I visited a small maker of laboratory filling equipment that sells through regional dealers. It wants a two-channel benchtop XY liquid dispenser for labs that now fill racks of test tubes by hand with buffer, saline and other watery media. It expects to build 200 a year.

What the labs need:
- One rack takes 100 tubes, 16 mm across and 75 to 150 mm tall. All are filled unattended with up to 5 ml each, within two minutes.
- Each channel is set separately from 0.5 to 5 ml a shot. Doses should repeat within 0.5 per cent, against up to 4 bar in the delivery line.
- Liquid comes from bottles through the lab's own silicone hose, 13 mm bore and 18 mm outside.
- The place on the bench is 720 mm wide and 600 mm deep, including the mains plug behind. Wall cupboards start 600 mm above the bench.
- Two people carry it up stairs, so 45 kg at most.
- Mains is 220 V through a standard IEC C13 lead, 260 W at most.

Saline drips on it and it is wiped down wet every day, so spills must not reach drives or electrics. Lab staff strip the pumping parts for cleaning with hand tools, and these must go back without a dealer setting them up again. Dealers do all other repairs, from stocked standard parts where possible.

One button must stop all motion, and nothing may restart until somebody asks for it. Fingers should not reach running drive parts. The machine will be assessed to IEC 61010-1.

The maker is a sheet-metal and machining shop. It has no moulding tools and nobody who designs circuit boards.

# The design

**What 100 tubes in two minutes demands**

1. **Cycle.** Two channels fill two tubes at a stop, so a rack takes 50 stops. With one second for the dose and 0.3 s to move and settle, that is 50 × 1.3 = 65 s. A 5 ml dose delivered in half a second peaks near 16 ml/s, or 1.3 m/s in a needle of 4 mm bore. The spare time can go to gentler filling.

2. **Load cases.** The axes carry 0.5 kg of needles, hoses and liquid at full reach. The pumps work against 4 bar.

**Getting two needles over every tube**

3. **The needles move and the rack stands still.** A sliding rack 279 deep with 210 of travel, in front of a 175 cabinet, needs 664 mm of depth against 600 allowed. A portal needs a rail out on the wet deck. I choose an arm that comes out of a slot in a rear cabinet.

4. **Travel.** The wells are 17 mm holes at 25.5 × 26.2 pitch, and the needles stand 26.2 apart. Ten columns need 229.5 mm and five pairs of rows need 209.6; the axes give 263 and 244. Only 4.6 mm is left at the rear. The front needle cannot reach the back row, so only the rear needle can fill a whole rack by itself.

5. **Arm.** The spine is 6061, 10 × 28 mm. Slider and payload weigh about 10 N and, taken at the needles, hang 316 mm from the carriage: 10 × 316³ / (3 × 69,000 × 18,300) = 0.08 mm of bending. Two 15 mm profile rails 70 apart carry the arm. The same load puts 10 × 370 / 70 = 53 N on each block, which is rated at 11.4 kN.

6. **Belts.** About 3.3 kg moves along X. At 5 m/s² it needs 17 N plus friction, and the NEMA 23 drive is rated at 60 N and 300 mm/s. Y moves about 1 kg, needing 5 N plus friction, against 26 N at 250 mm/s. Twenty-tooth pulleys give 60 and 40 mm a turn without reducers.

7. **Tube height.** Tubes stand 32 mm above the bench. The slider's lower edge is at 211, so a 150 mm tube passes with 29 to spare. The needles slide in a friction clamp, with tips from 42 to 217 above the bench.

**A dose set by geometry**

8. **Pump principle.** Peristaltic tube wears, its dose drifts, and soft tube seals poorly at 4 bar. Syringes need a switched valve and a second actuator for each channel. I choose a rotating ceramic plunger in a tilted head: one motor gives the stroke and turns a flat past both ports. Stroke is 2 × 23 × sin 20° = 15.7 mm, which on a 22 mm plunger gives 5.98 ml.

9. **Torque.** Four bar on 380 mm² is 152 N. Torque is 152 × 23 × sin 20° = 1.2 N m, and the NEMA 34 drive is rated at 1.8. Seal friction must fit in the difference.

10. **Crank support.** The crank has its own two bearings, 18.5 apart, so the motor gives torque only. The rear one takes (143 × 23 + 52 × 29.5) / 18.5 = 260 N, and the front one about 310 N and the thrust.

11. **Setting the dose.** A threaded sleeve tilts the head and two screws lock it. One turn changes the dose by about 0.2 ml. At 0.5 ml, half a per cent is 5 degrees of that sleeve, so small doses take patience.

12. **Cleaning.** Four screws and the drive pin release the head with its plunger. The pin unscrews by hexagon key and stays captive in the crank. A cross pin times the plunger and another pin times the sleeve, so neither can go back wrongly turned. The head itself fits its four screws at any quarter turn, so the user must keep the inlet stub to the right. A wrong turn puts the ports out of time; a locating pin in the head's flange must rule it out and isn't in the model yet. Metal in the liquid is 316; seals are FKM.

13. **Place.** The pumps stand one above the other on the front wall. Side by side beyond the end of the X bed, another 111 mm bracket would make the machine about 756 wide.

**Keeping saline and fingers out**

14. Two bellows close the slot. A welded tray behind them sheds leaks to three drains in the base. The arm cover is open only below, and a drip strip carries roof spills down outside the rear cover. There a sloped canopy over the mains inlet leads them off beside the plug. A sheet pocket behind the slot keeps fingers from the belts. The pump brackets stay open at the sides for access, which leaves the turning cranks within reach.

**Power, stop and wiring**

15. A bought PLC, touch screen and four drivers avoid any board design. Drives draw up to 9 A and controls 0.7 A at 24 V: 233 W, or about 259 W from the mains at 90 per cent efficiency. The latching stop drops a relay that cuts all four drivers; only the reset button pulls it in again. There are no encoders, so the machine homes after each reset.

16. Y leads run in a drag chain and are tied at both ends. The delivery hoses are polyurethane for 10 bar, clamped at each end. The inlet stubs are 15 mm across for the lab's 13 mm hose.

**Making 200 a year**

- Cabinet, covers, canopy, tray and pump brackets: stainless sheet, laser-cut and folded, with reliefs where bends meet and one sheet thickness within each piece. Cabinet corners are welded, and so is the canopy to the rear cover.
- Base: aluminium plate, routed, with the rack's recess cut in the same setting.
- Bed, carriage, spine and saddle: 6061, milled from two sides; inside corners suit the cutter.
- Crank, bearing flange, housing and fittings: turned. Both bearing seats of the flange are bored in one chucking.
- Rack: laser-cut acrylic on turned posts and spacers.
- Bought: motors, rails, belts, bearings, ceramic pairs, bellows, chain and all electrics.

**Assembly and service**

1. Screw feet and uprights to the base; slide in the loaded electrical plate from the rear.
2. Fit motor and idler to the X bed, set it on the uprights, tension the belt, then add rails and carriage.
3. Add drag chain, arm, Y drive, tray and bellows.
4. Build the pump drives and heads on the bench and fit them to the cabinet.
5. Slide the cabinet back over the arm and screw it on from below.
6. Fit saddle, arm cover, slider and needle clamp; wire, test the earth, close the rear.
7. Fit rack, needles and hoses, home, prime, and calibrate by weighing.

For repair, with the rear cover off, the electrical plate pulls out to the rear after its plugs and four screws.

**Check against the brief**

The relief valves, pump guards, grille hoods and head locating pins that this text asks for are not in the model that follows; all hold up its release.

- 100 tubes in two minutes: met by calculation, 65 s; splashing to be tested.
- Tubes 75 to 150 mm: met, 29 mm clear above the tallest. The rack guides a tube over 34 mm with 1 mm of play, so the mouth of a 150 mm tube can lean 0.5 + 104 / 34 = 3.6 mm; filling these is to be tested. A 4 mm stream then reaches 3.6 + 2 = 5.6 mm off centre, which leaves 2.4 mm for the tube's wall and the needle's own error. Rack posts of 12 mm, not 24, would let it reach 7.8 mm, onto the rim. Needle tips must stay above the tubes' mouths, at 107 to 182, and over an empty rack above 80, clear of the top plate's screws.
- 0.5 to 5 ml: met, tilting the head from 0 to 20 degrees gives 0 to 5.98 ml.
- Repeatability of 0.5 per cent: to be tested, above all at 0.5 ml, where it is 0.007 mm of stroke.
- 4 bar: torque 1.2 of 1.8 N m, met only if seal friction takes less than 0.6, which is to be measured; sealing to be tested. Missed with a needle blocked: at 0.5 ml, where half the stroke is 0.66 mm, the motor's peak of 3.2 N m gives 3,200 / 0.66 / 380 = 12.8 N/mm², or 128 bar, which could burst the hose. Each pump needs a relief valve back to its supply that opens above 4 bar and passes the whole flow below 8, since twice the load of 4 bar lifts the drive pin's collar. Which valve, its place in the delivery line and the way of its return hose must be worked out.
- Lab's supply hose: met, its 13 mm bore stretches over the 15 mm stub.
- Bench space: width met, 645 of 720 over both guards. Depth is 513 at rest, canopy included. With the needle holder at the front end of its travel it is 521 deep up to the mains inlet, leaving 79 of the 600 for the plug, which sits below the canopy. Whether a C13 plug and its cable's bend fit there isn't shown and must be measured; how far the hoses bow forward there is to be tested.
- Height: cabinet met at 452 of 600; the hose arch with needles raised for tall tubes is to be tested.
- Mass: met, about 40 kg of 45, which leaves 5 for the pump guards, grille hoods and relief valves.
- 220 V through a C13 lead: met, by a C14 inlet for 250 V and 10 A.
- 260 W: to be tested; the calculated 259 holds only if the supply reaches 90 per cent.
- Spills and wet wiping: missed at the air grilles; elsewhere to be tested, also at the mains inlet with its plug in. Roof spills run down the rear cover and would reach the inlet, a shock risk. The canopy above it is a gutter 30 mm deep and 100 long; it slopes by 10 degrees and lets the water fall 49 mm from the plug's middle. The air grilles in both side walls are open to the same spills, the right one higher than the supply's mains terminals; each needs a hood, still to be drawn. Saline will rust the blackened steel screws of front wall and end cap, which must become stainless.
- Cleaning with hand tools: met for the tools. Until the head has its locating pin, it can go back wrongly turned. The drive pin needs fresh threadlocker and 4 N m each time, so refitting by lab staff is to be tested.
- Standard spares: met for drives, guides, bearings and electrics.
- Stop and deliberate restart: met for axes and pumps; the guarded fan runs on, so "all motion" is missed unless its feed also passes the drivers' relay, which keeps it off until reset, or the maker agrees to leave it running.
- Fingers away from drives: met at the belts, missed at the open pump cranks. The dose must be adjusted with the stop pressed, which nothing enforces. Both pumps need a hinged guard whose switch, in series with the stop button, drops the relay when it opens; room for arm and hoses must be worked out.
- IEC 61010-1: to be tested, with the mains inlet under roof spills; the open cranks, the open grille above the mains terminals and the pressure behind a blocked needle are the likely objections.
- 200 a year without moulds or board design: met for both, as such parts are bought; the shop's hours for four machines a week must be worked out.

design.py (build123d, millimetres) builds the pieces and their assembly, and ends with product, the parts list, where each made piece names the folder of its shop programs. Its other words: bodies: what moves as one, the first standing still; joins: how the copies of a body hold; joints: a tree, each at 0 in the pose drawn; stops: copies that meet at the end of a range; loops: pins that close a linkage; couples: gears, screws, belts and cables; cables: drawn only; order: each copy with the way it comes from, and how far; show: about six seconds of the product at work; limp: a chain's hinge; slings: cloth or cord fast to two bodies; in_place: wound, tied or threaded where it sits; yearly: how many are made in a year; spec: the ratings, loads, sizes and flows of such a product; turn: leaves its place by turning; drives: what moves each axis; tools: tool points with their payload; tolerances: datums, sizes and fits that matter, by piece. Part 1 of 5:

FILE: design.py
"""Benchtop XY liquid dispenser with two valveless ceramic pumps.

x runs right from the cabinet's left wall, y back from its front wall, z up from the bench.
"""
import math

from build123d import *


# Metric screws: pitch, clearance hole, counterbore, countersink
PITCH = {3: 0.5, 4: 0.7, 5: 0.8, 6: 1}
CLEAR = {3: 3.4, 4: 4.5, 5: 5.5, 6: 6.6}
COUNTERBORE = {3: 6, 4: 8, 5: 10}
COUNTERSINK = {3: 6.8, 4: 9}
CAP_HEAD = {3: (5.5, 3), 4: (7, 4), 5: (8.5, 5), 6: (10, 6)}  # ISO 4762
BUTTON_HEAD = {3: (5.7, 1.65), 4: (7.6, 2.2), 5: (9.5, 2.75)}  # ISO 7380
KEY_SIZE = {3: 2, 4: 2.5, 5: 3, 6: 4}
NUT = {3: (5.5, 2.4), 4: (7, 3.2), 5: (8, 4.7), 16: (18, 3)}
LOCK_NUT = {4: (6.6, 5.6, 5), 5: (7.5, 6.4, 6.2)}  # ISO 10511: the collar's foot and top, overall height
CLINCH = {3: (4.2, 6.3, 1.5), 4: (5.4, 7.9, 2)}  # hole, body, its height
LEAD_IN, PRESS, SEAT, SLIP = 0.5, 0.02, 0.012, 0.05  # chamfer; interference of a press fit and of a ball bearing (k5, N7); play of a slip fit
LEFT, RIGHT, FRONT, BACK, DOWN, UP = (-1, 0, 0), (1, 0, 0), (0, -1, 0), (0, 1, 0), (0, 0, -1), (0, 0, 1)


def grid(xs, ys):
    return [(x, y) for x in xs for y in ys]


def row(count, pitch, middle=0):
    return [middle + (i - (count - 1) / 2) * pitch for i in range(count)]


def square(pitch, x=0, y=0):
    return grid(row(2, pitch, x), row(2, pitch, y))


# Base
WIDTH, DECK_D, CABINET_D, CABINET_H = 630, 308, 175, 420
BASE_T, BASE_R, BASE_REAR_R = 10, 6, 3
FOOT_D, FOOT_TIP, FOOT_H, FOOT_SEAT = 33, 28, 22, 7.5
DECK = FOOT_H + BASE_T
FOOT_INSET, FOOT_Y = 24, (-288, 155)
FEET = grid((FOOT_INSET, WIDTH - FOOT_INSET), FOOT_Y)
RECESS_W, RECESS_BACK, RECESS_DEPTH, RECESS_R = 291, -18.5, 5, 6
LOCATOR_W, LOCATOR_T = 9, 1.5
DRAINS = grid(row(3, 120, 230), [21])  # under the bellows tray

# Rack for 100 tubes of 16
RACK_X, RACK_Y = 160.5, -158.5
RACK_W, RACK_D, RACK_T, RACK_R = 289, 279, 5, 6
WELLS, WELL_D, WELL_PITCH_X, WELL_PITCH_Y = 10, 17, 25.5, 26.2
POST_D, POST_H, SPACER_H, POST_EDGE, POST_HOLE, RACK_SINK = 8, 24, 12, 0.3, 3.6, 2  # the posts' height keeps tall tubes upright
POSTS = grid(row(3, 135.5), row(3, 130.5))
RACK_PIN, RACK_PIN_D, RACK_PIN_L, RACK_PIN_HOLE = (2 * WELL_PITCH_X, 4 * WELL_PITCH_Y), 6, 10, 8  # turned any other way, the rack rocks on this pin above its recess

# Cabinet
WALL, FLANGE, RELIEF, SEAM = 1.5, 16, 1, 0.2
REAR_T, REAR_LIP = 1.2, 14
SHELL_D = CABINET_D - REAR_T
DRIP_H, DRIP_GAP, COVER_GAP = 14, 0.8, 0.5  # the drip strip laps 12 over the rear cover
ROOF_D = CABINET_D + DRIP_GAP
NUT_INSET = 10
FLOOR_SCREWS = grid(row(3, 205, WIDTH / 2), [NUT_INSET]) + grid((NUT_INSET, WIDTH - NUT_INSET), (45, 120))
REAR_SCREWS = grid((NUT_INSET, WIDTH - NUT_INSET), (70, 280, 390))
NARROW_FLANGE, BED_PASS, PANEL_PASS = 9, (135, 260), (0, 48)  # the rear flanges pass bed and tray on the left and the electrical plate on the right
SLOT_X, SLOT_Z, SLOT_L, SLOT_H, SLOT_R = 204, 246.5, 316, 51, 3
SCREEN_X, SCREEN_Z = 87.5, 379
BEZEL_W, BEZEL_H, BEZEL_T, GLASS_W, GLASS_H = 131, 105, 5, 101, 59
SCREEN_CUT_W, SCREEN_CUT_H, SCREEN_DEPTH = 119, 93, 32
SCREEN_CLAMP_PITCH, SCREEN_CLAMP_AT, SCREEN_CLAMP_SCREW = 70, 14, 5
BUTTON_X, BUTTON_Z = row(2, 35.5, 196), row(3, 41, SCREEN_Z)
BUTTON_BARREL, BUTTON_HEX, BUTTON_HEX_T, BUTTON_COLLAR, BUTTON_D, BUTTON_DEPTH, BUTTON_TRAVEL, BUTTON_TABS = 16, 20, 3, 5, 12.5, 26, 2, 6
LATCHING = [(BUTTON_X[0], BUTTON_Z[2]), (BUTTON_X[0], BUTTON_Z[0])]  # stop, power
MOMENTARY = [p for p in grid(BUTTON_X, BUTTON_Z) if p not in LATCHING]
FAN_Y, FAN_Z, FAN_S, FAN_T, FAN_BORE, FAN_HOLES = 82, 99, 92, 25, 88, 82.5
GUARD_S, GUARD_T, GUARD_HUB, GUARD_SLOT, GUARD_RIB = 96, 11, 32, 4, 2
VENT_Y, VENT_Z, VENT_T = 88, 280, 4  # outlet in the right wall
INLET_X, INLET_Z, INLET_CUT_W, INLET_CUT_H, INLET_SCREWS, INLET_DEPTH = 490, 105, 27.5, 47.5, 40, 24  # IEC C14
INLET_PANEL_W, INLET_PANEL_H, INLET_WINDOW_W, INLET_WINDOW_H = 72, 70, 53, 55
CANOPY_L, CANOPY_D, CANOPY_LIP, CANOPY_SLOPE, CANOPY_RISE = 100, 30, 8, 10, 40  # its low end is still above the inlet's window
WALL_STUD, COVER_STUD = (130, 105), (300, 85)  # earth studs
EARTH_LOOP_X, EARTH_LOOP_Z = 170, 110  # the cover's earth lead is 470 long, so that the cover can be laid on the bench
BASE_EARTH, LUG_T = (40, 132), 0.8  # the base's earth screw, on a spot that is masked from anodising

# Electrics
PANEL_X, PANEL_Y, PANEL_T, PANEL_LIFT, PANEL_LIP = (66, 613), (20, SHELL_D - COVER_GAP), 2, 6, 12
PANEL_TOP = DECK + PANEL_LIFT + PANEL_T
PANEL_SCREWS, PANEL_FORKS = grid((99, 347, 463, 597), [156]), grid((98, 341), [25.5])
PANEL_LEGS, LEG_BORE, LEG_D, FORK_W = PANEL_SCREWS + grid((383, 597), [30]), 5.1, 7.2, 4.5
DEVICE_Y = 90
DRIVER_X, DRIVER_L, DRIVER_H, DRIVER_HOLES, DRIVER_EAR = (82, 113, 149, 189), 118, 75.5, 110, 4  # Y, X, lower pump, upper pump
AXIS_DRIVER_W, PUMP_DRIVER_W = 25.5, 34
DRIVER_POWER, DRIVER_MOTOR, DRIVER_SIGNAL, PLUG_H = -34, 0, 36, 8
DIN_X, DIN_L, DIN_W, DIN_H, DIN_T, DIN_HOLES = 283, 146, 35, 7.5, 1, 125  # EN 60715 top hat
PLC_X, PLC_W, PLC_L, PLC_H = 245.5, 70, 90, 60
RELAY_X, RELAY_W, RELAY_L, RELAY_H = 299, 36, 84, 56
BLOCK_X, BLOCK_W, BLOCK_L, BLOCK_H = 328, 21, 56, 38
FUSE_X, FUSE_W, FUSE_L, FUSE_H = (351.5, 343), 8, 70, 48  # drives, control
SUPPLY_X, SUPPLY_Y, SUPPLY_L, SUPPLY_W, SUPPLY_H, SUPPLY_STEP = 479, 78, 215, 115, 30, 17  # 42 are free in front of its terminals
SUPPLY_SCREW_D, SUPPLY_WIRE_X, FLAP_W, FLAP_H, FLAP_T = 6.6, 606, 87, 7, 1.2
SUPPLY_HOLES, SUPPLY_TERMINALS = grid(row(2, 150), row(2, 50)), row(9, 9.5, -11.75)[::-1]
FILTER_X, FILTER_Y, FILTER_L, FILTER_W, FILTER_H, FILTER_HOLES = 560, 152, 44, 30, 29, 54
EARTH_X, EARTH_Y, EARTH_L, EARTH_S, EARTH_HOLES = 425, 146, 60, 9, 50
SENSOR_L, SENSOR_W, SENSOR_H, SENSOR_HEAD, SENSOR_HOLE = 28, 12, 7.4, 6, 16
CLIP_S, CLIP_T, CLIP_LOOP, CLIP_BAND = 19, 3, 7, 3.6
CLIP_RISE = CLIP_T + CLIP_LOOP / 2
TIE_W, TIE_T, TIE_HEAD, TONGUE_W, TONGUE_T = 2.5, 1, 4, 4.5, 3  # a cable tie, and the tongue that it binds a cable to
SENSOR_LEAD, Y_MOTOR_LEAD = 3, 4.5

# Stepper motors: flange, length, hole pitch, hole, pilot, pilot height, shaft, shaft length, front cap, rear cap, corner
NEMA17 = (42.3, 48, 31, 3, 22, 2, 5, 24, 8, 9, 4.5)
NEMA23 = (56.4, 56, 47.14, 5.1, 38.1, 1.6, 8, 21, 5, 14, 4)
NEMA34 = (86, 80, 69.6, 6.5, 73, 2, 14, 37, 9, 20, 6)
# Profile rails: width, height, hole pitch, hole, counterbore, its depth; block height, gap, width, length, hole square, thread, its depth
RAIL15 = (15, 15, 60, 4.5, 7.5, 5.3, 28, 4.3, 34, 61.4, 26, 4, 5)
RAIL12 = (12, 8, 25, 3.5, 6, 4.5, 13, 3, 27, 45.4, 20, 3, 3.5)
# Toothed belts: pitch, width, back, land, tooth height, tooth root, tooth tip
HTD3 = (3, 15, 0.8, 0.38, 1.15, 1.9, 1)
GT2 = (2, 6, 0.38, 0.25, 0.7, 1.2, 0.6)
TEETH = 20
X_PULLEY_R, Y_PULLEY_R = TEETH * HTD3[0] / (2 * math.pi), TEETH * GT2[0] / (2 * math.pi)

# X stage; y from midway between the rails, z from the bed's top
ARM_X, ARM_Z = 319, 246
# The two needles dose two rows at a stop: the rack takes -157.2 to 52.4 of Y, and 4.6 are left at the rear for teaching
X_RANGE, Y_RANGE = (-239, 24), (-187, 57)
STAGE_Y, BED_TOP, BED_T = 77, 187, 10
BED_X, BED_Y = (17, 484), (-55.5, 92)
RAIL_SPAN, RAIL_GROOVE, X_RAIL_L, X_RAIL_HOLES = 70, 1, 324, 6
X_RAIL_X = ARM_X + sum(X_RANGE) / 2
X_RAIL_SCREWS = grid(row(X_RAIL_HOLES, RAIL15[2], X_RAIL_X), row(2, RAIL_SPAN))
X_BUFFER_D, X_BUFFER_H, X_BUFFER_Z, X_BUFFER_STUD = 15, 8, 18, 10
X_STOP_T, X_STOP_W, X_STOP_H, X_STOP_HOLES = 12, 36, 26, 24
X_STOP_X = row(2, X_RAIL_L + 1 + 2 * X_BUFFER_H + X_STOP_T, X_RAIL_X)
X_STOP_SCREWS = grid(X_STOP_X, row(2, X_STOP_HOLES, RAIL_SPAN / 2))
UPRIGHT_X, UPRIGHT_Y, UPRIGHT_T, UPRIGHT_SCREWS = (55, 363), (-44, 70), 10, (-20, 62)
UPRIGHT_H, UPRIGHT_WINDOW_Y, UPRIGHT_BAR = BED_TOP - BED_T - DECK, (-12, 54), 14
X_IDLER_X, X_BELT_SPAN, X_BELT_Z, X_IDLER_L, SHIM_T = 32, 420, 11.5, 19, 1
X_MOTOR_X = X_IDLER_X + X_BELT_SPAN
SMALL_BEARING, SMALL_BEARING_OD = (5, 6.9, 5), 11  # 685: the inner ring's bore, outside and width
TENSIONER_L, TENSIONER_W, TENSIONER_H, GUIDE_END, GUIDE_DEPTH, JACK_DROP, JACK_L = 20, 16, 14, 49, 2, 5, 25
BED_WINDOWS, BED_WINDOW_L, BED_WINDOW_W = row(2, 140, 228), 120, 36
CABLE_SLOT_X, CABLE_SLOT_L, CABLE_SLOT_W = 158, 38, 14
X_SENSOR_X, X_SENSOR_Y = 78, 63
CHAIN_Y, CHAIN_W, CHAIN_H, CHAIN_INSIDE, CHAIN_WALL, CHAIN_PITCH, CHAIN_BEND = 81, 22, 15, 15, 2.5, 20, 36
CHAIN_FIXED, CHAIN_TONGUE, CHAIN_HOLES, CHAIN_LOWER, CHAIN_UPPER = 210, 15, 15, 7, 2
CHAIN_LANES, CHAIN_COMB, CHAIN_TIE = row(2, 7), (-29, -21, -19), -25  # the end brackets' strain relief: tips and root of its two teeth, and the ties on them
CHAIN_SLOPES = [0] * CHAIN_LOWER + list(range(CHAIN_BEND, 180, CHAIN_BEND)) + [180] * CHAIN_UPPER
CHAIN_MOVING = CHAIN_FIXED + (CHAIN_LOWER - CHAIN_UPPER) * CHAIN_PITCH
CHAIN_RISE = sum(CHAIN_PITCH * math.sin(math.radians(a)) for a in CHAIN_SLOPES)

# X carriage; x from the arm's middle, y from the stage's, z from its underside
CARRIAGE_W, CARRIAGE_Y, CARRIAGE_T = 70, (-54, 56), 10
CARRIAGE_Z = BED_TOP - RAIL_GROOVE + RAIL15[6]
BLOCK_SCREWS = [p for y in row(2, RAIL_SPAN) for p in square(RAIL15[10], 0, y)]
X_JAW_X, X_JAW_L, X_JAW_BACK, X_JAW_H, X_JAW_HOLES, X_CLAMP_HOLES, X_CLAMP_Z, X_CLAMP_T = -8, 30, 6, 25, 21, 9, -4, 3
CHEEK_SCREWS, CHEEK_LIP, CHEEK_TAIL = (-46, -34), 17, -29
CHAIN_BRACKET_X, CHAIN_BRACKET_W, CHAIN_BRACKET_HOLES, FLAG_W, SENSOR_GAP = -13, 36, 22, 12, 1.1
Y_SENSOR_X, Y_SENSOR_Y, CARRIAGE_CLIP_AT = -20, -22, (-25.5, 35)

# Bellows and their tray
TRAY_X, TRAY_Z, TRAY_FRONT = (13, 412), (174, 284), 3
TRAY_WINDOW_X, TRAY_WINDOW_Z, TRAY_SCREWS = (38, 388), (211, 275), row(4, 110, 212)
TRAY_BACK = STAGE_Y + BED_Y[0]
BELLOWS_Y, BELLOWS_H, PLEATS, CLOTH, BELLOWS_END = (5, 16.5), 105, 22, 0.2, 3  # shut at 0.8 a pleat it is 24 long, and the stops leave it 29

# Arm; x and z from its middle, y from the front wall
ARM_W, ARM_H, ARM_TIP, ARM_T, COVER_BACK = 34, 46, -302, 1, 14
CAP_T, PLUG_L, PLUG_PLAY, CAP_TAB_W, CAP_TAB_H, CAP_TAB_Z = 3, 9, 0.4, 2, 22, -1.5
CAP_TOP_SCREWS, CAP_SIDE_SCREWS, COVER_SCREWS = row(2, 15), row(2, 8.5, CAP_TAB_Z), row(3, 95, -135)
CAP_SCREW_Y = ARM_TIP + CAP_T + PLUG_L / 2
SPINE_X, SPINE_Y, SPINE_Z, LEDGE = (6, 16), (ARM_TIP + CAP_T + PLUG_L, 128), (-22, 6), 1
SPINE_MID = sum(SPINE_X) / 2
Y_RAIL_Y, Y_RAIL_Z, Y_RAIL_L, Y_RAIL_HOLES = -142, -8, 290, 12
BUMPER_D, BUMPER_H, Y_STOP_L, Y_STOP_H = 10, 3, 14, 14
Y_STOP_Y = Y_RAIL_Y + (Y_RAIL_L + Y_STOP_L) / 2 + BUMPER_H
SPINE_BOLT_Y = 42
ROOT_W, ROOT_L, ROOT_TOP, ROOT_Y, ROOT_BOLTS, ROOT_SCREWS, DOWEL_D = 18, 52, 25, 102, 38, 18, 4
ROOT_X = SPINE_X[1] + ROOT_W / 2
BLOCK_FACE = SPINE_X[0] - RAIL12[6]
Y_BELT_X, Y_BELT_Z, Y_BELT_SPAN, Y_IDLER_Y = BLOCK_FACE + GT2[2] + Y_PULLEY_R, 14.75, 330, -279
Y_MOTOR_Y = Y_IDLER_Y + Y_BELT_SPAN
GUARD_STRIP_X, GUARD_STRIP_SCREWS = (-6, 15.5), row(3, 125, -145)
POCKET_X, POCKET_Y, POCKET_Z = (-34, -20), (8, 68), (-13, 24)  # the closed room that the slider enters behind the slot
SENSOR_FREE_X, SENSOR_FREE_Y, SENSOR_FREE_Z = -29, 38, -1  # no fixed steel stands within three ranges over the Y home sensor
MOTOR_PLATE_T, MOTOR_PLATE_S = 5, 44
IDLER_PLATE_T, IDLER_PLATE_L, IDLER_PLATE_S, IDLER_SLOTS = 4, 44, 14, (-263, -250)

# Y slider and needles, in the arm's measures
SADDLE_Y, SADDLE_L, SADDLE_T, SADDLE_TOP, BRIDGE_Z, SADDLE_SCREWS = -77, 36, 6, 7, (-32, -24), 18
Y_JAW_Y, Y_JAW_L, Y_JAW_T, Y_JAW_Z, Y_JAW_HOLES, Y_JAW_HOLE_Z = -69, 20, 5, (6, 19), 11, 9.5
SLIDER_X, SLIDER_Y, SLIDER_Z, SLIDER_TAB = (-32, -27), (-96, -2), (-21, 21), -35
DOG_T, DOG_Y, DOG_Z, DOG_NOSE_Y, DOG_NOSE_Z = 8, (-32, -10), (-20, 20), 6, (-13.5, -3)
DOG_SCREW_Y, DOG_SCREWS = -14, row(2, 29, -1)
NEEDLE_X = -44
NEEDLE_Y = RACK_Y + 2 * WELL_PITCH_Y  # between the third and fourth row of wells
NEEDLE_D, NEEDLE_BORE, NEEDLE_L, NEEDLE_TIP_Z, NEEDLE_TAPER = 8, 4, 214, 82, 10
UNION_HEX, UNION_HEX_H, UNION_EDGE, UNION_NECK_D, UNION_NECK_H, UNION_PLAIN = 13, 7, 0.8, 10, 9, 2
UNION_BORE, UNION_SOCKET = NEEDLE_D + 0.1, 4
BARB_D, BARB_ROOT, BARB_PITCH, BARBS, PASSAGE, HOSE_D = 7.4, 6.4, 4, 3, 4.5, 9.5
HOSE_CLAMP_W, HOSE_CLAMP_T, HOSE_EAR = 5, 0.5, 2.5
HOLDER_Y, HOLDER_H, HOLDER_Z, CHANNEL_H, CHANNEL_DEPTH, HOLDER_SCREWS = (-50, 46), 25, -6.5, 18, 2.5, (-67, -91)
HOLDER_X = (NEEDLE_X + NEEDLE_D / 2, SLIDER_X[0])
CLAMP_L, CLAMP_T, CLAMP_GAP, CLAMP_HOLES, HOLDER_SLOT_L = 66, 6, 2.5, 55, 17
CLAMP_SINK_D, CLAMP_SINK, WAVE_WASHER, NUT_GROOVE_W, NUT_GROOVE = 9.5, 3, (4.3, 9, 0.5), 7.1, 3

# Pumps; x right, y up, z out of the wall
PUMP_X, PUMP_Z = 535, (197, 350)
PUMP_PLATE_W, PUMP_PLATE_H, PUMP_PLATE_T, PUMP_PLATE_Z = 182, 388, 8, 248
PLATE_SCREWS = grid(row(3, 76), row(2, 373)) + grid(row(2, 170), row(5, 81.5))
LARGE_SCREWS = [(0, 186.5), (-85, 0), (85, 0), (-76, -186.5)]
SMALL_SCREWS = [p for p in PLATE_SCREWS if p not in LARGE_SCREWS]
OPENING_W, OPENING_H, OPENING_R = 161, 364, 8  # the pump panel fills it
BRACKET_T, BRACKET_W, BRACKET_H, EAR_W, EAR_H, EAR_R = 3, 88, 94, 111, 79, 4
BRACKET_REACH, NOTCH_W, NOTCH_DEPTH, LOBE_R, BRACKET_SCREWS = 72, 26, 10, 10, grid(row(2, 96), row(2, 68))
TILT, PIVOT_X, PIVOT_Z = 20, -25, 47.5
PIVOT_D, PIVOT_SHANK, PIVOT_HOLE, PIVOT_L, PIVOT_HEAD_D, PIVOT_HEAD_T, PIVOT_FLOAT, PIVOT_KEY = 8, 5, 5.05, 10.5, 11, 2, 0.6, 3
LOCK_R, LOCK_SLOT, LOCK_SWEEP, LOCK_WASHER = 55, 4.8, 19.3, (4.3, 9, 0.8)  # the slot's ends stop the screw at 0 and 20 degrees
SWING_H, SWING_FACE, SWING_BACK = BRACKET_H - 2 * BRACKET_T - 0.6, 40, -18
LOCK_X, LOCK_Z = PIVOT_X + LOCK_R * math.cos(math.radians(TILT / 2)), -LOCK_R * math.sin(math.radians(TILT / 2))
BEARING_ID, BEARING_RACE, BEARING_OD, BEARING_W, BEARING_Z, BEARING_SHOULDER = 30, 34, 42, 7, 14.5, 39  # 6806-2RS C3
REAR_BEARING_ID, REAR_BEARING_RACE, REAR_BEARING_OD, REAR_BEARING_Z = 25, 28.8, 37, -4  # 6805-2RS C3
CIRCLIP_T, CIRCLIP_BAND, CIRCLIP_GROOVE_D, CIRCLIP_GROOVE_W = 1.5, 2.3, 43.2, 1.6  # SB 42, which has no lugs to rub on the inner ring
RING_D, RING_TOP, NOSE_D, NOSE_TOP = 80, 19, 74, 32
RING_SPIGOT, RING_SPIGOT_Z, RING_HOLES, RING_HEAD_HOLE, WELL_BORE, WELL_FLOOR = 50, -5, 45, 8.5, 56, 26
MOTOR_FACE = -WALL - PUMP_PLATE_T
CRANK_R, HUB_Z, HUB_WAIST, SHOULDER_D, CUP_D, CUP_BASE, CUP_BORE, CUP_FLOOR, CUP_RIM = 23, -4.5, 28, 33, 54, 26.5, 36, 30.5, 61
KEY_W, KEY_L, KEY_FLOOR, KEY_Z, CRANK_SCREW_Z = 5, 20, 4, 15, 11  # DIN 6885
RACE_D, RACE_W, BALL_D, BALL_W, BALL_BORE, RACE_SHOULDER = 19, 6, 16, 11, 8, 17  # ISO 12240-1 series G, tilts 21 degrees
RACE_SEAT = RACE_D - 0.028  # bored H7 from this size, which is N7 on the race
BUSH_L, PIN_D, PIN_L, PIN_THREAD, PIN_NECK_D, PIN_NECK, PIN_KEY, COLLAR_D, COLLAR_T = 10, 6, 25, 8.5, 4.7, 2, 3, 11, 2.5
END_D, END_Z, END_FLAT, STUB_D, STUB_L = 20, (-6.5, 22), 2.5, 12, 12  # from the drive pin
CROSS_PIN_D, CROSS_PIN_L, CROSS_PIN_Z = 3, 18, 12
PLUNGER_D, PLUNGER_TIP, FLAT_L, FLAT_DEPTH = 22, 120.5, 24, 8  # 6 ml a turn; both ports are shut for 2.7 degrees to either side of dead centre
SLEEVE_D, SLEEVE_Z, SEAL_D, SEAL_W, SEAL_GROOVE = 32, (53, 108), 30, 5, 6
SLEEVE_RING, SLEEVE_RECESS_D, SLEEVE_PIN_D, SLEEVE_PIN_L, SLEEVE_PIN_Z, SLEEVE_SLOT_R = 25, 28.6, 3, 8, 59, 14.5  # the O-ring under the sleeve, and the pin that times it
GLAND_D, GLAND_T, GLAND_SPIGOT, GLAND_BORE = 40, 2, 36, 23
HEAD_D, HEAD_TOP, HEAD_FLANGE_D, HEAD_FLANGE_T, HEAD_HOLES = 47, 123, 71, 4, 45
PORT_Z, PORT_FLAT, PORT_FLAT_L, PORT_D = 99, 21.5, 20, 5
PORT_SEAT_D, PORT_SEAT, SPIGOT_D = 8.5, 13.4, 7.9  # the seat's floor from the head's axis; the spigot has 0.3 of room all round
G18_D, G18_PITCH, G18_CORE, G18_NECK, G18_RELIEF = 9.728, 0.907, 8.8, 8.3, 1.5  # ISO 228 G1/8
CAP_CORD, CAP_GROOVE, FACE_CORD, FACE_GAP = 2.5, 2, 1.5, 1.2  # all O-rings are face seals, squeezed by a fifth
PORT_THREAD, PORT_STUD_L = PORT_FLAT - SLEEVE_D / 2 - 0.2, PORT_FLAT - PORT_SEAT - FACE_GAP
HEAD_CAP_T, HEAD_CAP_EDGE, HEAD_CAP_HOLES, SPANNER_HOLE = 5, 1.3, 31, 4
CAP_THREAD, CAP_PITCH, CAP_RELIEF = 36, 1.5, 2.5
CAP_NOSE_D, CAP_NOSE_Z, CAP_RECESS_D, CAP_RECESS_Z = 26, SLEEVE_Z[1] + 0.2, 22.6, 121.5  # the nose stays clear of the ceramic
OUTLET_HEX, OUTLET_HEX_H, OUTLET_NUT, OUTLET_NUT_H, NECK_D, OUTLET_NECK_H, OUTLET_PLAIN = 17, 7, 13, 12, 11, 4, 10
INLET_NECK_H, INLET_D, INLET_L = 13.5, 15, 45
INLET_BORE, INLET_FLOOR, INLET_FLATS, INLET_FLATS_Z = 10, 18.5, 10, (3, 10)
CLEVIS_X, CLEVIS_R, CLEVIS_W, CLEVIS_FOOT, CLEVIS_T, CLEVIS_HOLE_X, CLEVIS_HOLES = 55, 5.5, 17, 36, 4, 40, 8.6
EYE_D, EYE_W, EYE_L = 12, 6, 40  # DIN 444 M5
ANCHOR_X, ANCHOR_Z, ANCHOR_D, ANCHOR_BALL, ANCHOR_NECK = 50, 15, 12, 8, 11
ADJUSTER_D, ADJUSTER_L, KNURL_D, KNURL_L = 10, 54, 12, 12
VANE_HUB, VANE_H, VANE_R, VANE_W, VANE_T, ENCODER_HOLES, REAR_SHAFT = 26, 10, 34, 12, 2, 46, 20
INDEX_R, INDEX_W, INDEX_HUB, INDEX_TIE, INDEX_END = 29.5, 12, 28, 66, 72  # the sensor's lead leaves 17.5 outside the vane's circle


# Features that many pieces share
def on(point, way, x=None):
    """A place whose z points along way."""
    return Location(Plane(origin=point, x_dir=x, z_dir=way))


def at_x(x, points):
    return [(x, y, z) for y, z in points]


def at_y(y, points):
    return [(x, y, z) for x, z in points]


def at_z(z, points):
    return [(x, y, z) for x, y in points]


def span(size, middle=0):
    return middle - size / 2, middle + size / 2


def block(xs, ys, zs, mode=Mode.ADD):
    with Locations((min(xs), min(ys), min(zs))):
        Box(abs(xs[1] - xs[0]), abs(ys[1] - ys[0]), abs(zs[1] - zs[0]), align=Align.MIN, mode=mode)


def disc(d, zs, mode=Mode.ADD):
    with Locations((0, 0, sum(zs) / 2)):
        Cylinder(d / 2, abs(zs[1] - zs[0]), mode=mode)


def hexagon(across, zs, mode=Mode.ADD):
    with BuildSketch(Plane.XY.offset(min(zs))) as outline:
        RegularPolygon(across / 2, 6, major_radius=False)
    extrude(outline.sketch, amount=abs(zs[1] - zs[0]), mode=mode)


def holes(points, way, d, depth=None):
    with Locations(*[on(p, way) for p in points]):
        Hole(d / 2, depth)


def tapped(points, way, m, depth=None, through=None):
    """Threaded holes; a blind one is drilled two pitches deeper than its thread."""
    holes(points, way, m, depth or through)
    if depth:
        holes(points, way, m - PITCH[m], depth + 2 * PITCH[m])


def bores(points, way, d, depth=None):
    """Seats with a lead-in."""
    with Locations(*[on(p, way) for p in points]):
        CounterSinkHole(d / 2, d / 2 + LEAD_IN, depth, 90)


def counterbored(points, way, m, sink):
    with Locations(*[on(p, way) for p in points]):
        CounterBoreHole(CLEAR[m] / 2, COUNTERBORE[m] / 2, sink)


def countersunk(points, way, m):
    with Locations(*[on(p, way) for p in points]):
        CounterSinkHole(CLEAR[m] / 2, COUNTERSINK[m] / 2, counter_sink_angle=90)


def window(plane, xs, ys, radius, depth):
    """Cuts a rounded rectangle, depth to either side of the plane."""
    with BuildSketch(plane) as outline:
        with Locations((sum(xs) / 2, sum(ys) / 2)):
            if 2 * radius < ys[1] - ys[0]:
                RectangleRounded(xs[1] - xs[0], ys[1] - ys[0], radius)
            else:
                SlotOverall(xs[1] - xs[0], ys[1] - ys[0])
    extrude(outline.sketch, amount=depth, both=True, mode=Mode.SUBTRACT)


def section(*points):
    """Half section of a turned piece: (diameter, z), with a chamfer's size as a third figure."""
    with BuildSketch(Plane.XZ) as half:
        Polygon(*[(p[0] / 2, p[1]) for p in points], align=None)
        for d, z, size in (p for p in points if len(p) == 3):
            chamfer(half.vertices().sort_by_distance((d / 2, z, 0))[0], size)
    return half.sketch


def fold(plane, outside, t, length):
    """A strip of sheet t thick, folded square at radius t, extruded along the plane's normal; it lies left of the outside line."""
    points = [Vector(*p) for p in outside]
    lefts = [Vector(a.Y - b.Y, b.X - a.X).normalized() for a, b in zip(points, points[1:])]
    inside = [p + (a + b) * t for p, a, b in zip(points, [Vector(), *lefts], [*lefts, Vector()])]
    with BuildSketch(plane) as strip:
        Polygon(*points, *inside[::-1], align=None)
        for corners, radius in ((inside, t), (points, 2 * t)):
            fillet([strip.vertices().sort_by_distance(corner)[0] for corner in corners[1:-1]], radius)
    extrude(strip.sketch, amount=abs(length), dir=plane.z_dir * math.copysign(1, length))


def barbs(z, plain):
    """Outline of a tail for hose of 6.4 bore, from z outward."""
    steps = [z + plain + i * BARB_PITCH for i in range(BARBS)]
    return [(BARB_ROOT, z), *[p for s in steps for p in ((BARB_ROOT, s), (BARB_D, s), (BARB_D, s + 0.4), (BARB_ROOT, s + BARB_PITCH - 1))], (BARB_ROOT, steps[-1] + BARB_PITCH), (PASSAGE, steps[-1] + BARB_PITCH)]


def facing_front(y):
    """Sketch plane at y with the product's x and z as its axes."""
    return Plane.XZ.offset(-y)


# Base and cabinet
def make_base_plate():
    """The deck is at z = 0."""
    with BuildPart() as base:
        block((0, WIDTH), (-DECK_D, CABINET_D), (-BASE_T, 0))
        fillet(base.edges().filter_by(Axis.Z).group_by(Axis.Y)[0], BASE_R)
        fillet(base.edges().filter_by(Axis.Z).group_by(Axis.Y)[-1], BASE_REAR_R)
        window(Plane.XY, span(RECESS_W, RACK_X), (-DECK_D - 2 * RECESS_R, RECESS_BACK), RECESS_R, RECESS_DEPTH)
        holes(at_z(0, FLOOR_SCREWS), UP, CLEAR[4])
        holes(at_z(0, grid(UPRIGHT_X, [STAGE_Y + y for y in UPRIGHT_SCREWS])), UP, CLEAR[5])
        holes(at_z(0, DRAINS), UP, CLEAR[5])
        bores([(RACK_X + RACK_PIN[0], RACK_Y + RACK_PIN[1], -RECESS_DEPTH)], UP, RACK_PIN_D - PRESS)
        tapped(at_z(0, PANEL_SCREWS + PANEL_FORKS), UP, 4)
        tapped(at_z(0, FEET[:2] + FEET[3:] + [BASE_EARTH]), UP, 4)
        tapped(at_z(-BASE_T, FEET[2:3]), DOWN, 4, 6)  # blind under the open deck
    return base.part


def make_tray_locator():
    with BuildPart() as strip:
        with BuildSketch():
            RectangleRounded(RECESS_W - 1, LOCATOR_W, 1)
        extrude(amount=LOCATOR_T)
    return strip.part


def make_cabinet():
    """One sheet: front wall, sides and top, with flanges below and behind; the top runs on over the rear cover. The origin is its lower left front corner."""
    bend = 2 * WALL  # the edges have the brake's radius
    start = bend + RELIEF  # the top seams and corner reliefs are welded shut and ground, but drawn open
    with BuildPart() as shell:
        fold(Plane.XY.offset(start), [(FLANGE, SHELL_D), (0, SHELL_D), (0, 0), (WIDTH, 0), (WIDTH, SHELL_D), (WIDTH - FLANGE, SHELL_D)], WALL, CABINET_H - 2 * start)
        fold(Plane.YZ.offset(start), [(SHELL_D, CABINET_H), (0, CABINET_H), (0, 0), (FLANGE, 0)], WALL, WIDTH - 2 * start)
        block((0, WIDTH), (start, ROOF_D), (CABINET_H - WALL, CABINET_H))
        for xs, outside in (((0, WALL), [(0, FLANGE), (0, 0), (FLANGE, 0)]), ((WIDTH - WALL, WIDTH), [(WIDTH - FLANGE, 0), (WIDTH, 0), (WIDTH, FLANGE)])):
            block(xs, (start, SHELL_D - start), (CABINET_H - start, CABINET_H - WALL - SEAM))
            fold(facing_front(SHELL_D - FLANGE - 1), outside, WALL, SHELL_D - 2 * FLANGE - 2)
        front = facing_front(0)
        window(front, span(SLOT_L, SLOT_X), span(SLOT_H, SLOT_Z - DECK), SLOT_R, WALL)
        window(front, span(SCREEN_CUT_W, SCREEN_X), span(SCREEN_CUT_H, SCREEN_Z - DECK), 1, WALL)
        holes([(x, 0, z - DECK) for x, z in LATCHING + MOMENTARY], FRONT, BUTTON_BARREL + 0.2, WALL)
        for points, m in ((SMALL_SCREWS, 3), (LARGE_SCREWS, 4)):
            holes([(PUMP_X + x, 0, PUMP_PLATE_Z - DECK + z) for x, z in points], FRONT, CLEAR[m], WALL)
        window(front, span(OPENING_W, PUMP_X), span(OPENING_H, PUMP_PLATE_Z - DECK), OPENING_R, WALL)
        window(facing_front(SHELL_D), (NARROW_FLANGE, 2 * FLANGE), BED_PASS, 2, WALL)
        window(facing_front(SHELL_D), (WIDTH - 2 * FLANGE, WIDTH - NARROW_FLANGE), PANEL_PASS, 2, WALL)
        for x, way, y, z in ((0, LEFT, FAN_Y, FAN_Z), (WIDTH, RIGHT, VENT_Y, VENT_Z)):
            holes([(x, y, z - DECK)], way, FAN_BORE, WALL)
            holes(at_x(x, square(FAN_HOLES, y, z - DECK)), way, CLEAR[4], WALL)
        holes([(WIDTH, WALL_STUD[0], WALL_STUD[1] - DECK)], RIGHT, 4, WALL)
        holes(at_z(0, FLOOR_SCREWS), DOWN, CLINCH[4][0], WALL)
        holes(at_y(SHELL_D, REAR_SCREWS), BACK, CLINCH[4][0], WALL)
    return shell.part


def make_drip_strip():
    """Welded along the roof's rear edge, where a folded flange would meet the punch that folds the sides. A spill runs over it and down the outside of the rear cover."""
    with BuildPart() as strip:
        block((0, WIDTH), (0, WALL), (-DRIP_H, 0))
        fillet(strip.edges().filter_by(Axis.Y).group_by(Axis.Z)[0], 2)
    return strip.part


REAR_Z = (COVER_GAP, CABINET_H - WALL - COVER_GAP)


def make_rear_cover():
    """Its top is tucked up behind the drip strip, then its foot swings in; the mains inlet looks through its window. The origin is on the deck, in its outer face."""
    (low, top), start = REAR_Z, 2 * REAR_T + RELIEF
    with BuildPart() as cover:
        block((2, WIDTH - 2), (-REAR_T, 0), (low + start, top - start))
        fillet(cover.edges().filter_by(Axis.Y), 2)
        fold(Plane.YZ.offset(FLANGE + 2), [(-REAR_LIP, low), (0, low), (0, top), (-REAR_LIP, top)], REAR_T, WIDTH - 2 * FLANGE - 4)
        holes(at_y(0, REAR_SCREWS), BACK, CLEAR[4], REAR_T)
        window(facing_front(0), span(INLET_WINDOW_W, INLET_X), span(INLET_WINDOW_H, INLET_Z - DECK), 3, REAR_T)
        holes([(COVER_STUD[0], 0, COVER_STUD[1] - DECK)], BACK, 4, REAR_T)
    return cover.part


def make_inlet_canopy():
    """A gutter, welded tight along the rear cover above the mains inlet; its slope leads roof spills off beside the plug."""
    with BuildPart() as canopy:
        fold(Plane.YZ.offset(-CANOPY_L / 2), [(0, 0), (CANOPY_D, 0), (CANOPY_D, CANOPY_LIP)], REAR_T, CANOPY_L)
        fillet(canopy.edges().filter_by(Axis.Y).group_by(Axis.Z)[-1], 2)
    return canopy.part


def make_pump_plate():
    """Backs the front wall and carries both motors; the wall lies on z = 0."""
    with BuildPart() as plate:
        with BuildSketch():
            RectangleRounded(PUMP_PLATE_W, PUMP_PLATE_H, 4)
        extrude(amount=-PUMP_PLATE_T)
        tapped(at_z(0, SMALL_SCREWS), UP, 3)
        tapped(at_z(0, LARGE_SCREWS), UP, 4)
        for y in (z - PUMP_PLATE_Z for z in PUMP_Z):
            bores([(0, y, 0)], UP, RING_SPIGOT)
            holes([(0, y, -PUMP_PLATE_T)], DOWN, NEMA34[4] + 0.2, NEMA34[5] + 0.5)  # NEMA 34 pilot, with room for the shaft to find the crank's bore
            tapped(at_z(0, square(NEMA34[2], 0, y)), UP, 6)
            tapped([(x, y + v, 0) for x, v in BRACKET_SCREWS], UP, 4)
            holes(at_z(0, square(RING_HOLES, 0, y)), UP, RING_HEAD_HOLE)
            tapped([(ANCHOR_X, y, 0)], UP, 5)
    return plate.part


def make_pump_panel():
    """Lies on the pump plate, flush in the front wall, with a seam all round."""
    with BuildPart() as panel:
        with BuildSketch():
            RectangleRounded(OPENING_W - 2 * SEAM, OPENING_H - 2 * SEAM, OPENING_R - SEAM)
        extrude(amount=WALL)
        for points, d in (([(0, 0)], RING_SPIGOT + 1), (square(RING_HOLES), RING_HEAD_HOLE), (BRACKET_SCREWS, CLEAR[4]), ([(ANCHOR_X, 0)], CLEAR[5])):
            holes([(x, pump - PUMP_PLATE_Z + y, 0) for x, y in points for pump in PUMP_Z], UP, d)
    return panel.part


DRIVER_SCREWS = grid(DRIVER_X, row(2, DRIVER_HOLES, DEVICE_Y))
DIN_SCREWS = grid(row(2, DIN_HOLES, DIN_X), [DEVICE_Y])
FILTER_SCREWS = grid(row(2, FILTER_HOLES, FILTER_X), [FILTER_Y])
EARTH_SCREWS = grid(row(2, EARTH_HOLES, EARTH_X), [EARTH_Y])
PANEL_NUTS = DRIVER_SCREWS + DIN_SCREWS + FILTER_SCREWS + EARTH_SCREWS
SUPPLY_SCREWS = [(SUPPLY_X + x, SUPPLY_Y + y) for x, y in SUPPLY_HOLES]


def make_electrical_plate():
    """A drawer for all the electrics, with the mains inlet in its rear lip: its forks slide under two studs, and with the four rear screws out it pulls out past the right upright."""
    (left, right), (front, back), inlet = PANEL_X, PANEL_Y, INLET_Z - PANEL_TOP
    with BuildPart() as plate:
        fold(Plane.YZ.offset(left), [(front, -PANEL_T), (back, -PANEL_T), (back, PANEL_LIP)], PANEL_T, right - left)
        block(span(INLET_PANEL_W, INLET_X), (back - PANEL_T, back), (PANEL_LIP, inlet + INLET_PANEL_H / 2))
        fillet(plate.edges().filter_by(Axis.Y).group_by(Axis.Z)[-1], 3)
        window(facing_front(back), span(INLET_CUT_W, INLET_X), span(INLET_CUT_H, inlet), 1, PANEL_T)
        holes([(x, back, inlet) for x in row(2, INLET_SCREWS, INLET_X)], BACK, CLEAR[3], PANEL_T)
        window(Plane.XY, span(UPRIGHT_T + 4, UPRIGHT_X[1]), (0, STAGE_Y + UPRIGHT_Y[1] + 2), 2, PANEL_T)
        for x, y in PANEL_FORKS:
            window(Plane.XY, span(FORK_W, x), (0, y + FORK_W), 2, PANEL_T)
        fillet(plate.edges().filter_by(Axis.Z).group_by(Axis.Y)[0], 3)
        holes(at_z(0, SUPPLY_SCREWS), UP, CLEAR[4])
        holes(at_z(0, PANEL_NUTS), UP, CLINCH[4][0])
        holes(at_z(0, PANEL_LEGS), UP, LEG_D)
    return plate.part


# X stage
def make_upright():
    with BuildPart() as upright:
        block(span(UPRIGHT_T), UPRIGHT_Y, (0, UPRIGHT_H))
        window(Plane.YZ, UPRIGHT_WINDOW_Y, (UPRIGHT_BAR, UPRIGHT_H - UPRIGHT_BAR), 8, UPRIGHT_T)
        tapped([(0, y, 0) for y in UPRIGHT_SCREWS], DOWN, 5, 12)
        tapped([(0, y, UPRIGHT_H) for y in UPRIGHT_SCREWS], UP, 5, 14)
        tapped([(0, 0, UPRIGHT_H - JACK_DROP)], RIGHT, 4)  # for the X belt's jack screw
    return upright.part


CHAIN_FIXED_SCREWS = grid([CHAIN_FIXED - CHAIN_TONGUE], row(2, CHAIN_HOLES, CHAIN_Y))
CHAIN_MOVING_SCREWS = grid([CHAIN_MOVING - CHAIN_TONGUE - ARM_X], row(2, CHAIN_HOLES, CHAIN_Y))


def make_x_bed():
    with BuildPart() as bed:
        block(BED_X, BED_Y, (-BED_T, 0))
        fillet(bed.edges().filter_by(Axis.Z), 4)
        for y in row(2, RAIL_SPAN):  # each rail lies against the front flank of its groove
            window(Plane.XY, span(X_RAIL_L + 7, X_RAIL_X), (y - RAIL15[0] / 2, y + RAIL15[0] / 2 + 1), 3.5, RAIL_GROOVE)
        for x in BED_WINDOWS:
            window(Plane.XY, span(BED_WINDOW_L, x), span(BED_WINDOW_W), 8, BED_T)
        window(Plane.XY, span(CABLE_SLOT_L, CABLE_SLOT_X), span(CABLE_SLOT_W, CHAIN_Y), CABLE_SLOT_W / 2, BED_T)
        window(Plane.XY.offset(-BED_T), (0, GUIDE_END), span(TENSIONER_W + 0.1), 3.5, GUIDE_DEPTH)  # guides the tensioner
        window(Plane.XY, span(12, X_IDLER_X), span(CLEAR[5]), CLEAR[5] / 2, BED_T)
        bores([(X_MOTOR_X, 0, -BED_T)], DOWN, NEMA23[4] + 0.1)  # NEMA 23 pilot
        tapped(at_z(0, square(NEMA23[2], X_MOTOR_X) + X_RAIL_SCREWS), UP, 4)
        tapped(at_z(0, X_STOP_SCREWS), UP, 5)
        tapped(at_z(0, CHAIN_FIXED_SCREWS + [(X_SENSOR_X + SENSOR_HOLE, X_SENSOR_Y)]), UP, 3)
        counterbored(at_z(0, grid(UPRIGHT_X, UPRIGHT_SCREWS)), UP, 5, 5.5)
        tapped([(x, BED_Y[0], -BED_T / 2) for x in TRAY_SCREWS], FRONT, 4, 8)
    return bed.part


def make_x_stop():
    """Holds a rubber buffer in line with the rear rail's block."""
    with BuildPart() as stop:
        block(span(X_STOP_T), span(X_STOP_W), (0, X_STOP_H))
        holes([(0, y, X_STOP_H) for y in row(2, X_STOP_HOLES)], UP, CLEAR[5])
        tapped([(0, 0, X_BUFFER_Z)], RIGHT, 4)
    return stop.part


def make_tensioner():
    """Nut of the idler's axle. The bed's groove keeps it from turning, and the jack screw in the left upright pushes it in line with the axle."""
    with BuildPart() as nut:
        block(span(TENSIONER_L), span(TENSIONER_W), (-TENSIONER_H, 0))
        fillet(nut.edges().filter_by(Axis.Z), 2)
        tapped([(0, 0, 0)], UP, 5)
    return nut.part


ROOT_HOLES = grid([ROOT_X], row(2, ROOT_BOLTS, ROOT_Y))
X_JAW_SCREWS = grid(row(2, X_JAW_HOLES, X_JAW_X), [1])


def make_x_carriage():
    with BuildPart() as plate:
        block(span(CARRIAGE_W), CARRIAGE_Y, (0, CARRIAGE_T))
        counterbored(at_z(CARRIAGE_T, BLOCK_SCREWS + X_JAW_SCREWS), UP, 4, 4.5)
        tapped([(x, y - STAGE_Y, 0) for x, y in ROOT_HOLES + [(SPINE_MID, SPINE_BOLT_Y)]], UP, 5)
        bores([(ROOT_X, ROOT_Y - STAGE_Y, CARRIAGE_T)], UP, DOWEL_D - PRESS, 7)
        tapped([(Y_SENSOR_X, Y_SENSOR_Y + SENSOR_HOLE, 0)], UP, 3)
        for side, way in ((-1, LEFT), (1, RIGHT)):
            tapped([(side * CARRIAGE_W / 2, y, CARRIAGE_T / 2) for y in CHEEK_SCREWS], way, 3, 8)
        tapped([(x, CARRIAGE_Y[1], CARRIAGE_T / 2) for x in row(2, CHAIN_BRACKET_HOLES, CHAIN_BRACKET_X)], BACK, 4, 8)
    return plate.part


X_BELT_BACK = -X_PULLEY_R - HTD3[2]
X_BELT_LAND = -X_PULLEY_R + HTD3[3]


def make_x_belt_jaw():
    """Hangs under the carriage, inside the belt's loop; its grooves take nine HTD 3M teeth."""
    with BuildPart() as jaw:
        block(span(X_JAW_L), (X_BELT_LAND, X_JAW_BACK), (-X_JAW_H, 0))
        for x in row(9, HTD3[0]):
            block(span(2, x), (X_BELT_LAND, X_BELT_LAND + HTD3[4] + 0.1), (-X_JAW_H, X_CLAMP_Z - 3), Mode.SUBTRACT)
        for side in (-1, 1):
            block((side * (X_JAW_L / 2 - 1), side * X_JAW_L / 2), (X_BELT_LAND, X_BELT_LAND + HTD3[4] + 0.1), (-X_JAW_H, 0), Mode.SUBTRACT)
        block(span(X_JAW_L), (X_BELT_LAND, X_BELT_LAND + HTD3[4] + 0.1), (2 * X_CLAMP_Z, 0), Mode.SUBTRACT)
        tapped([(x - X_JAW_X, y, 0) for x, y in X_JAW_SCREWS], UP, 4, 9)
        tapped([(x, 0, X_CLAMP_Z) for x in row(2, X_CLAMP_HOLES)], FRONT, 3)
    return jaw.part

def make_x_belt_clamp():
    """Rocks on its heel and presses the belt's back into the jaw."""
    with BuildPart() as clamp:
        block(span(X_JAW_L), (X_BELT_BACK - X_CLAMP_T, X_BELT_BACK), (-X_JAW_H, -0.3))
        block(span(X_JAW_L), (X_BELT_BACK, X_BELT_LAND + HTD3[4] + 0.1), (-1.8, -0.3))
        holes([(x, 0, X_CLAMP_Z) for x in row(2, X_CLAMP_HOLES)], FRONT, CLEAR[3])
    return clamp.part


def make_bellows_tray():
    """Guides both bellows behind the slot, and sheds what enters there down the front wall to the drains; in the cabinet's measures."""
    start = 2 * WALL + RELIEF  # the corners are welded tight, but drawn open
    (x0, x1), (z0, z1) = TRAY_X, TRAY_Z
    with BuildPart() as tray:
        fold(Plane.YZ.offset(x0 + start), [(TRAY_FRONT, z0), (TRAY_BACK, z0), (TRAY_BACK, z1), (TRAY_FRONT, z1)], WALL, x1 - x0 - 2 * start)
        fold(Plane.XY.offset(z0 + start), [(x1, TRAY_FRONT), (x1, TRAY_BACK), (x0, TRAY_BACK), (x0, TRAY_FRONT)], WALL, z1 - z0 - 2 * start)
        window(facing_front(TRAY_BACK), TRAY_WINDOW_X, (TRAY_WINDOW_Z[0], TRAY_WINDOW_Z[1] - 2), 3, WALL)
        holes([(x, TRAY_BACK, BED_TOP - BED_T / 2) for x in TRAY_SCREWS], BACK, CLEAR[4], WALL)
    return tray.part


BELLOWS_Z = span(BELLOWS_H, sum(TRAY_Z) / 2)


def make_bellows_cheek():
    """Carries one end of a bellows; its lip shows in the slot. The origin is on its right face, at the carriage's underside."""
    with BuildPart() as cheek:
        fold(Plane.XY.offset(BELLOWS_Z[0] - CARRIAGE_Z), [(-CHEEK_LIP, TRAY_FRONT), (0, TRAY_FRONT), (0, BELLOWS_Y[1])], WALL, BELLOWS_H)
        block((-WALL, 0), (BELLOWS_Y[1], STAGE_Y + CHEEK_TAIL), (-1, CARRIAGE_T + 1))
        holes([(0, STAGE_Y + y, CARRIAGE_T / 2) for y in CHEEK_SCREWS], RIGHT, CLEAR[3], WALL)
    return cheek.part


CHAIN_SHELF = BED_TOP + CHAIN_RISE - CARRIAGE_Z


def make_chain_bracket():
    """Its shelf takes the drag chain, and its foot is the X home flag."""
    flag = BED_TOP + SENSOR_H + SENSOR_GAP - CARRIAGE_Z
    y = CARRIAGE_Y[1]
    with BuildPart() as bracket:
        fold(Plane.YZ.offset(CHAIN_BRACKET_X - CHAIN_BRACKET_W / 2), [(CHAIN_Y + CHAIN_W / 2 + 2, CHAIN_SHELF), (y, CHAIN_SHELF), (y, flag), (y + FLAG_W, flag)], WALL, CHAIN_BRACKET_W)
        holes([(x, y, CARRIAGE_T / 2) for x in row(2, CHAIN_BRACKET_HOLES, CHAIN_BRACKET_X)], BACK, CLEAR[4], WALL)
        holes(at_z(CHAIN_SHELF, CHAIN_MOVING_SCREWS), UP, CLINCH[3][0], WALL)
    return bracket.part


# Arm
Y_RAIL_SCREWS = grid(row(Y_RAIL_HOLES, RAIL12[2], Y_RAIL_Y), [Y_RAIL_Z])
SPINE_SCREWS = grid(row(2, ROOT_SCREWS, ROOT_Y), [Y_RAIL_Z + 2])
Y_STOP_Z = Y_RAIL_Z + (Y_STOP_H - RAIL12[0]) / 2


def make_arm_spine():
    with BuildPart() as spine:
        block(SPINE_X, SPINE_Y, SPINE_Z)
        block((SPINE_X[0] - LEDGE, SPINE_X[0]), SPINE_Y, (SPINE_Z[0], Y_RAIL_Z - RAIL12[0] / 2))  # the rail's shoulder
        tapped(at_x(SPINE_X[0], Y_RAIL_SCREWS), LEFT, 3)
        tapped(at_x(SPINE_X[0], [(y, 0) for y in COVER_SCREWS] + [(Y_STOP_Y, Y_STOP_Z)]), LEFT, 4)
        holes([(SPINE_MID, SPINE_BOLT_Y, SPINE_Z[1])], UP, CLEAR[5])
        holes(at_x(SPINE_X[0], SPINE_SCREWS), LEFT, CLEAR[5])
        bores([(SPINE_X[1], ROOT_Y, Y_RAIL_Z + 2)], RIGHT, DOWEL_D - PRESS)
        tapped([(SPINE_MID, y, SPINE_Z[1]) for y in IDLER_SLOTS], UP, 3, 7)
        tapped([(SPINE_MID, y, SPINE_Z[0]) for y in GUARD_STRIP_SCREWS], DOWN, 3, 7)
    return spine.part


def make_y_stop():
    """Carries the rear bumper; the rail's shoulder keeps it from turning."""
    with BuildPart() as stop:
        block((BLOCK_FACE, SPINE_X[0]), span(Y_STOP_L), span(Y_STOP_H))
        counterbored([(BLOCK_FACE, 0, 0)], LEFT, 4, 4.5)
    return stop.part


def make_arm_root():
    with BuildPart() as root:
        block(span(ROOT_W, ROOT_X), span(ROOT_L, ROOT_Y), (SPINE_Z[0], ROOT_TOP))
        holes(at_z(ROOT_TOP, ROOT_HOLES), UP, CLEAR[5])
        bores([(ROOT_X, ROOT_Y, SPINE_Z[0])], DOWN, DOWEL_D + SLIP, 7)
        tapped(at_x(SPINE_X[1], SPINE_SCREWS), LEFT, 5)
        bores([(SPINE_X[1], ROOT_Y, Y_RAIL_Z + 2)], LEFT, DOWEL_D + SLIP, 8)
    return root.part


def make_y_motor_plate():
    """Lies on the arm root and holds the Y motor over the belt."""
    (x0, x1), (y0, y1) = span(MOTOR_PLATE_S, Y_BELT_X), span(MOTOR_PLATE_S, Y_MOTOR_Y)
    right, back = SPINE_X[1] + ROOT_W, ROOT_Y + ROOT_L / 2
    with BuildPart() as plate:
        with BuildSketch() as outline:
            Polygon((x0, y0), (x1, y0), (right, y1), (right, back), (SPINE_X[1], back), (x0, y1), align=None)
            fillet(outline.vertices(), 3)
        extrude(amount=MOTOR_PLATE_T)
        bores([(Y_BELT_X, Y_MOTOR_Y, MOTOR_PLATE_T)], UP, NEMA17[4] + 0.1)  # NEMA 17 pilot
        holes(at_z(0, square(NEMA17[2], Y_BELT_X, Y_MOTOR_Y)), UP, CLEAR[3])
        holes(at_z(0, ROOT_HOLES), UP, CLEAR[5])
    return plate.part


def make_idler_plate():
    """Slides on the spine to tighten the Y belt; the idler's axis is at the origin."""
    half, (x0, x1) = IDLER_PLATE_S / 2, (x - Y_BELT_X for x in SPINE_X)
    with BuildPart() as plate:
        with BuildSketch() as outline:
            Polygon((1 - half, -half), (x1 - 0.5, -half), (x1 - 0.5, IDLER_PLATE_L - half), (x0, IDLER_PLATE_L - half), (x0, half), (1 - half, half), align=None)
            fillet(outline.vertices(), 2.5)
            with Locations(*[(SPINE_MID - Y_BELT_X, y - Y_IDLER_Y) for y in IDLER_SLOTS]):
                SlotOverall(8, CLEAR[3], rotation=90, mode=Mode.SUBTRACT)
        extrude(amount=IDLER_PLATE_T)
        tapped([(0, 0, 0)], UP, 3)
    return plate.part


def make_arm_cover():
    """Open below, so that the saddle comes out where drips cannot get in."""
    x, z = ARM_W / 2, ARM_H / 2
    with BuildPart() as cover:
        fold(facing_front(COVER_BACK), [(x, -z), (x, z), (-x, z), (-x, -z)], ARM_T, COVER_BACK - ARM_TIP - CAP_T)
        block((-x, ARM_T - x), (COVER_BACK, POCKET_Y[1]), (POCKET_Z[0], z - 3 * ARM_T))  # right wall of the slider's pocket
        block((-x, ARM_T - x), (SENSOR_FREE_Y, POCKET_Y[1]), (POCKET_Z[0], SENSOR_FREE_Z), Mode.SUBTRACT)
        block((-x, ARM_T - x), (POCKET_Y[0] - 1, COVER_BACK), (-z, POCKET_Z[0]), Mode.SUBTRACT)
        holes([(u, CAP_SCREW_Y, z) for u in CAP_TOP_SCREWS], UP, CLEAR[3], ARM_T)
        holes([(-x, CAP_SCREW_Y, v) for v in CAP_SIDE_SCREWS], LEFT, CLEAR[3], ARM_T)
        holes([(x, y, 0) for y in COVER_SCREWS], RIGHT, CLEAR[4], ARM_T)
    return cover.part


def make_belt_guard():
    """Closes the arm's underside, but for the saddle's slit; its wing is the floor of the slider's pocket."""
    (x0, x1), front, back = GUARD_STRIP_X, SPINE_Y[0] + 0.5, STAGE_Y + CARRIAGE_Y[0] - 1
    with BuildPart() as guard:
        with BuildSketch(Plane.XY.offset(SPINE_Z[0])) as outline:
            Polygon((x0, front), (x1, front), (x1, back), (POCKET_X[0], back), (POCKET_X[0], POCKET_Y[0]), (x0, POCKET_Y[0]), align=None)
            fillet(outline.vertices(), 2)
        extrude(amount=-ARM_T)
        holes([(SPINE_MID, y, SPINE_Z[0]) for y in GUARD_STRIP_SCREWS], UP, CLEAR[3])
    return guard.part


def make_slider_guard():
    """Left wall, roof and back of the slider's pocket: a finger beside the arm reaches no belt. It shares the left cheek's screws."""
    (left, right), (front, back), (low, top) = POCKET_X, POCKET_Y, POCKET_Z
    x, y, z, start = -CARRIAGE_W / 2 - 2 * WALL, STAGE_Y + CARRIAGE_Y[0], CARRIAGE_Z - ARM_Z, 2 * WALL + RELIEF
    with BuildPart() as guard:
        fold(facing_front(back - start), [(right, top), (x, top), (x, z - 1)], WALL, back - start - y)
        fold(Plane.XY.offset(low), [(right, back), (x, back), (x, y)], WALL, top - start - low)
        block((left, right), (front, y), (top - WALL, top))
        block((SENSOR_FREE_X, right), (back - WALL, back), (low, SENSOR_FREE_Z), Mode.SUBTRACT)
        holes([(x, STAGE_Y + v, z + CARRIAGE_T / 2) for v in CHEEK_SCREWS], LEFT, CLEAR[3], WALL)
    return guard.part
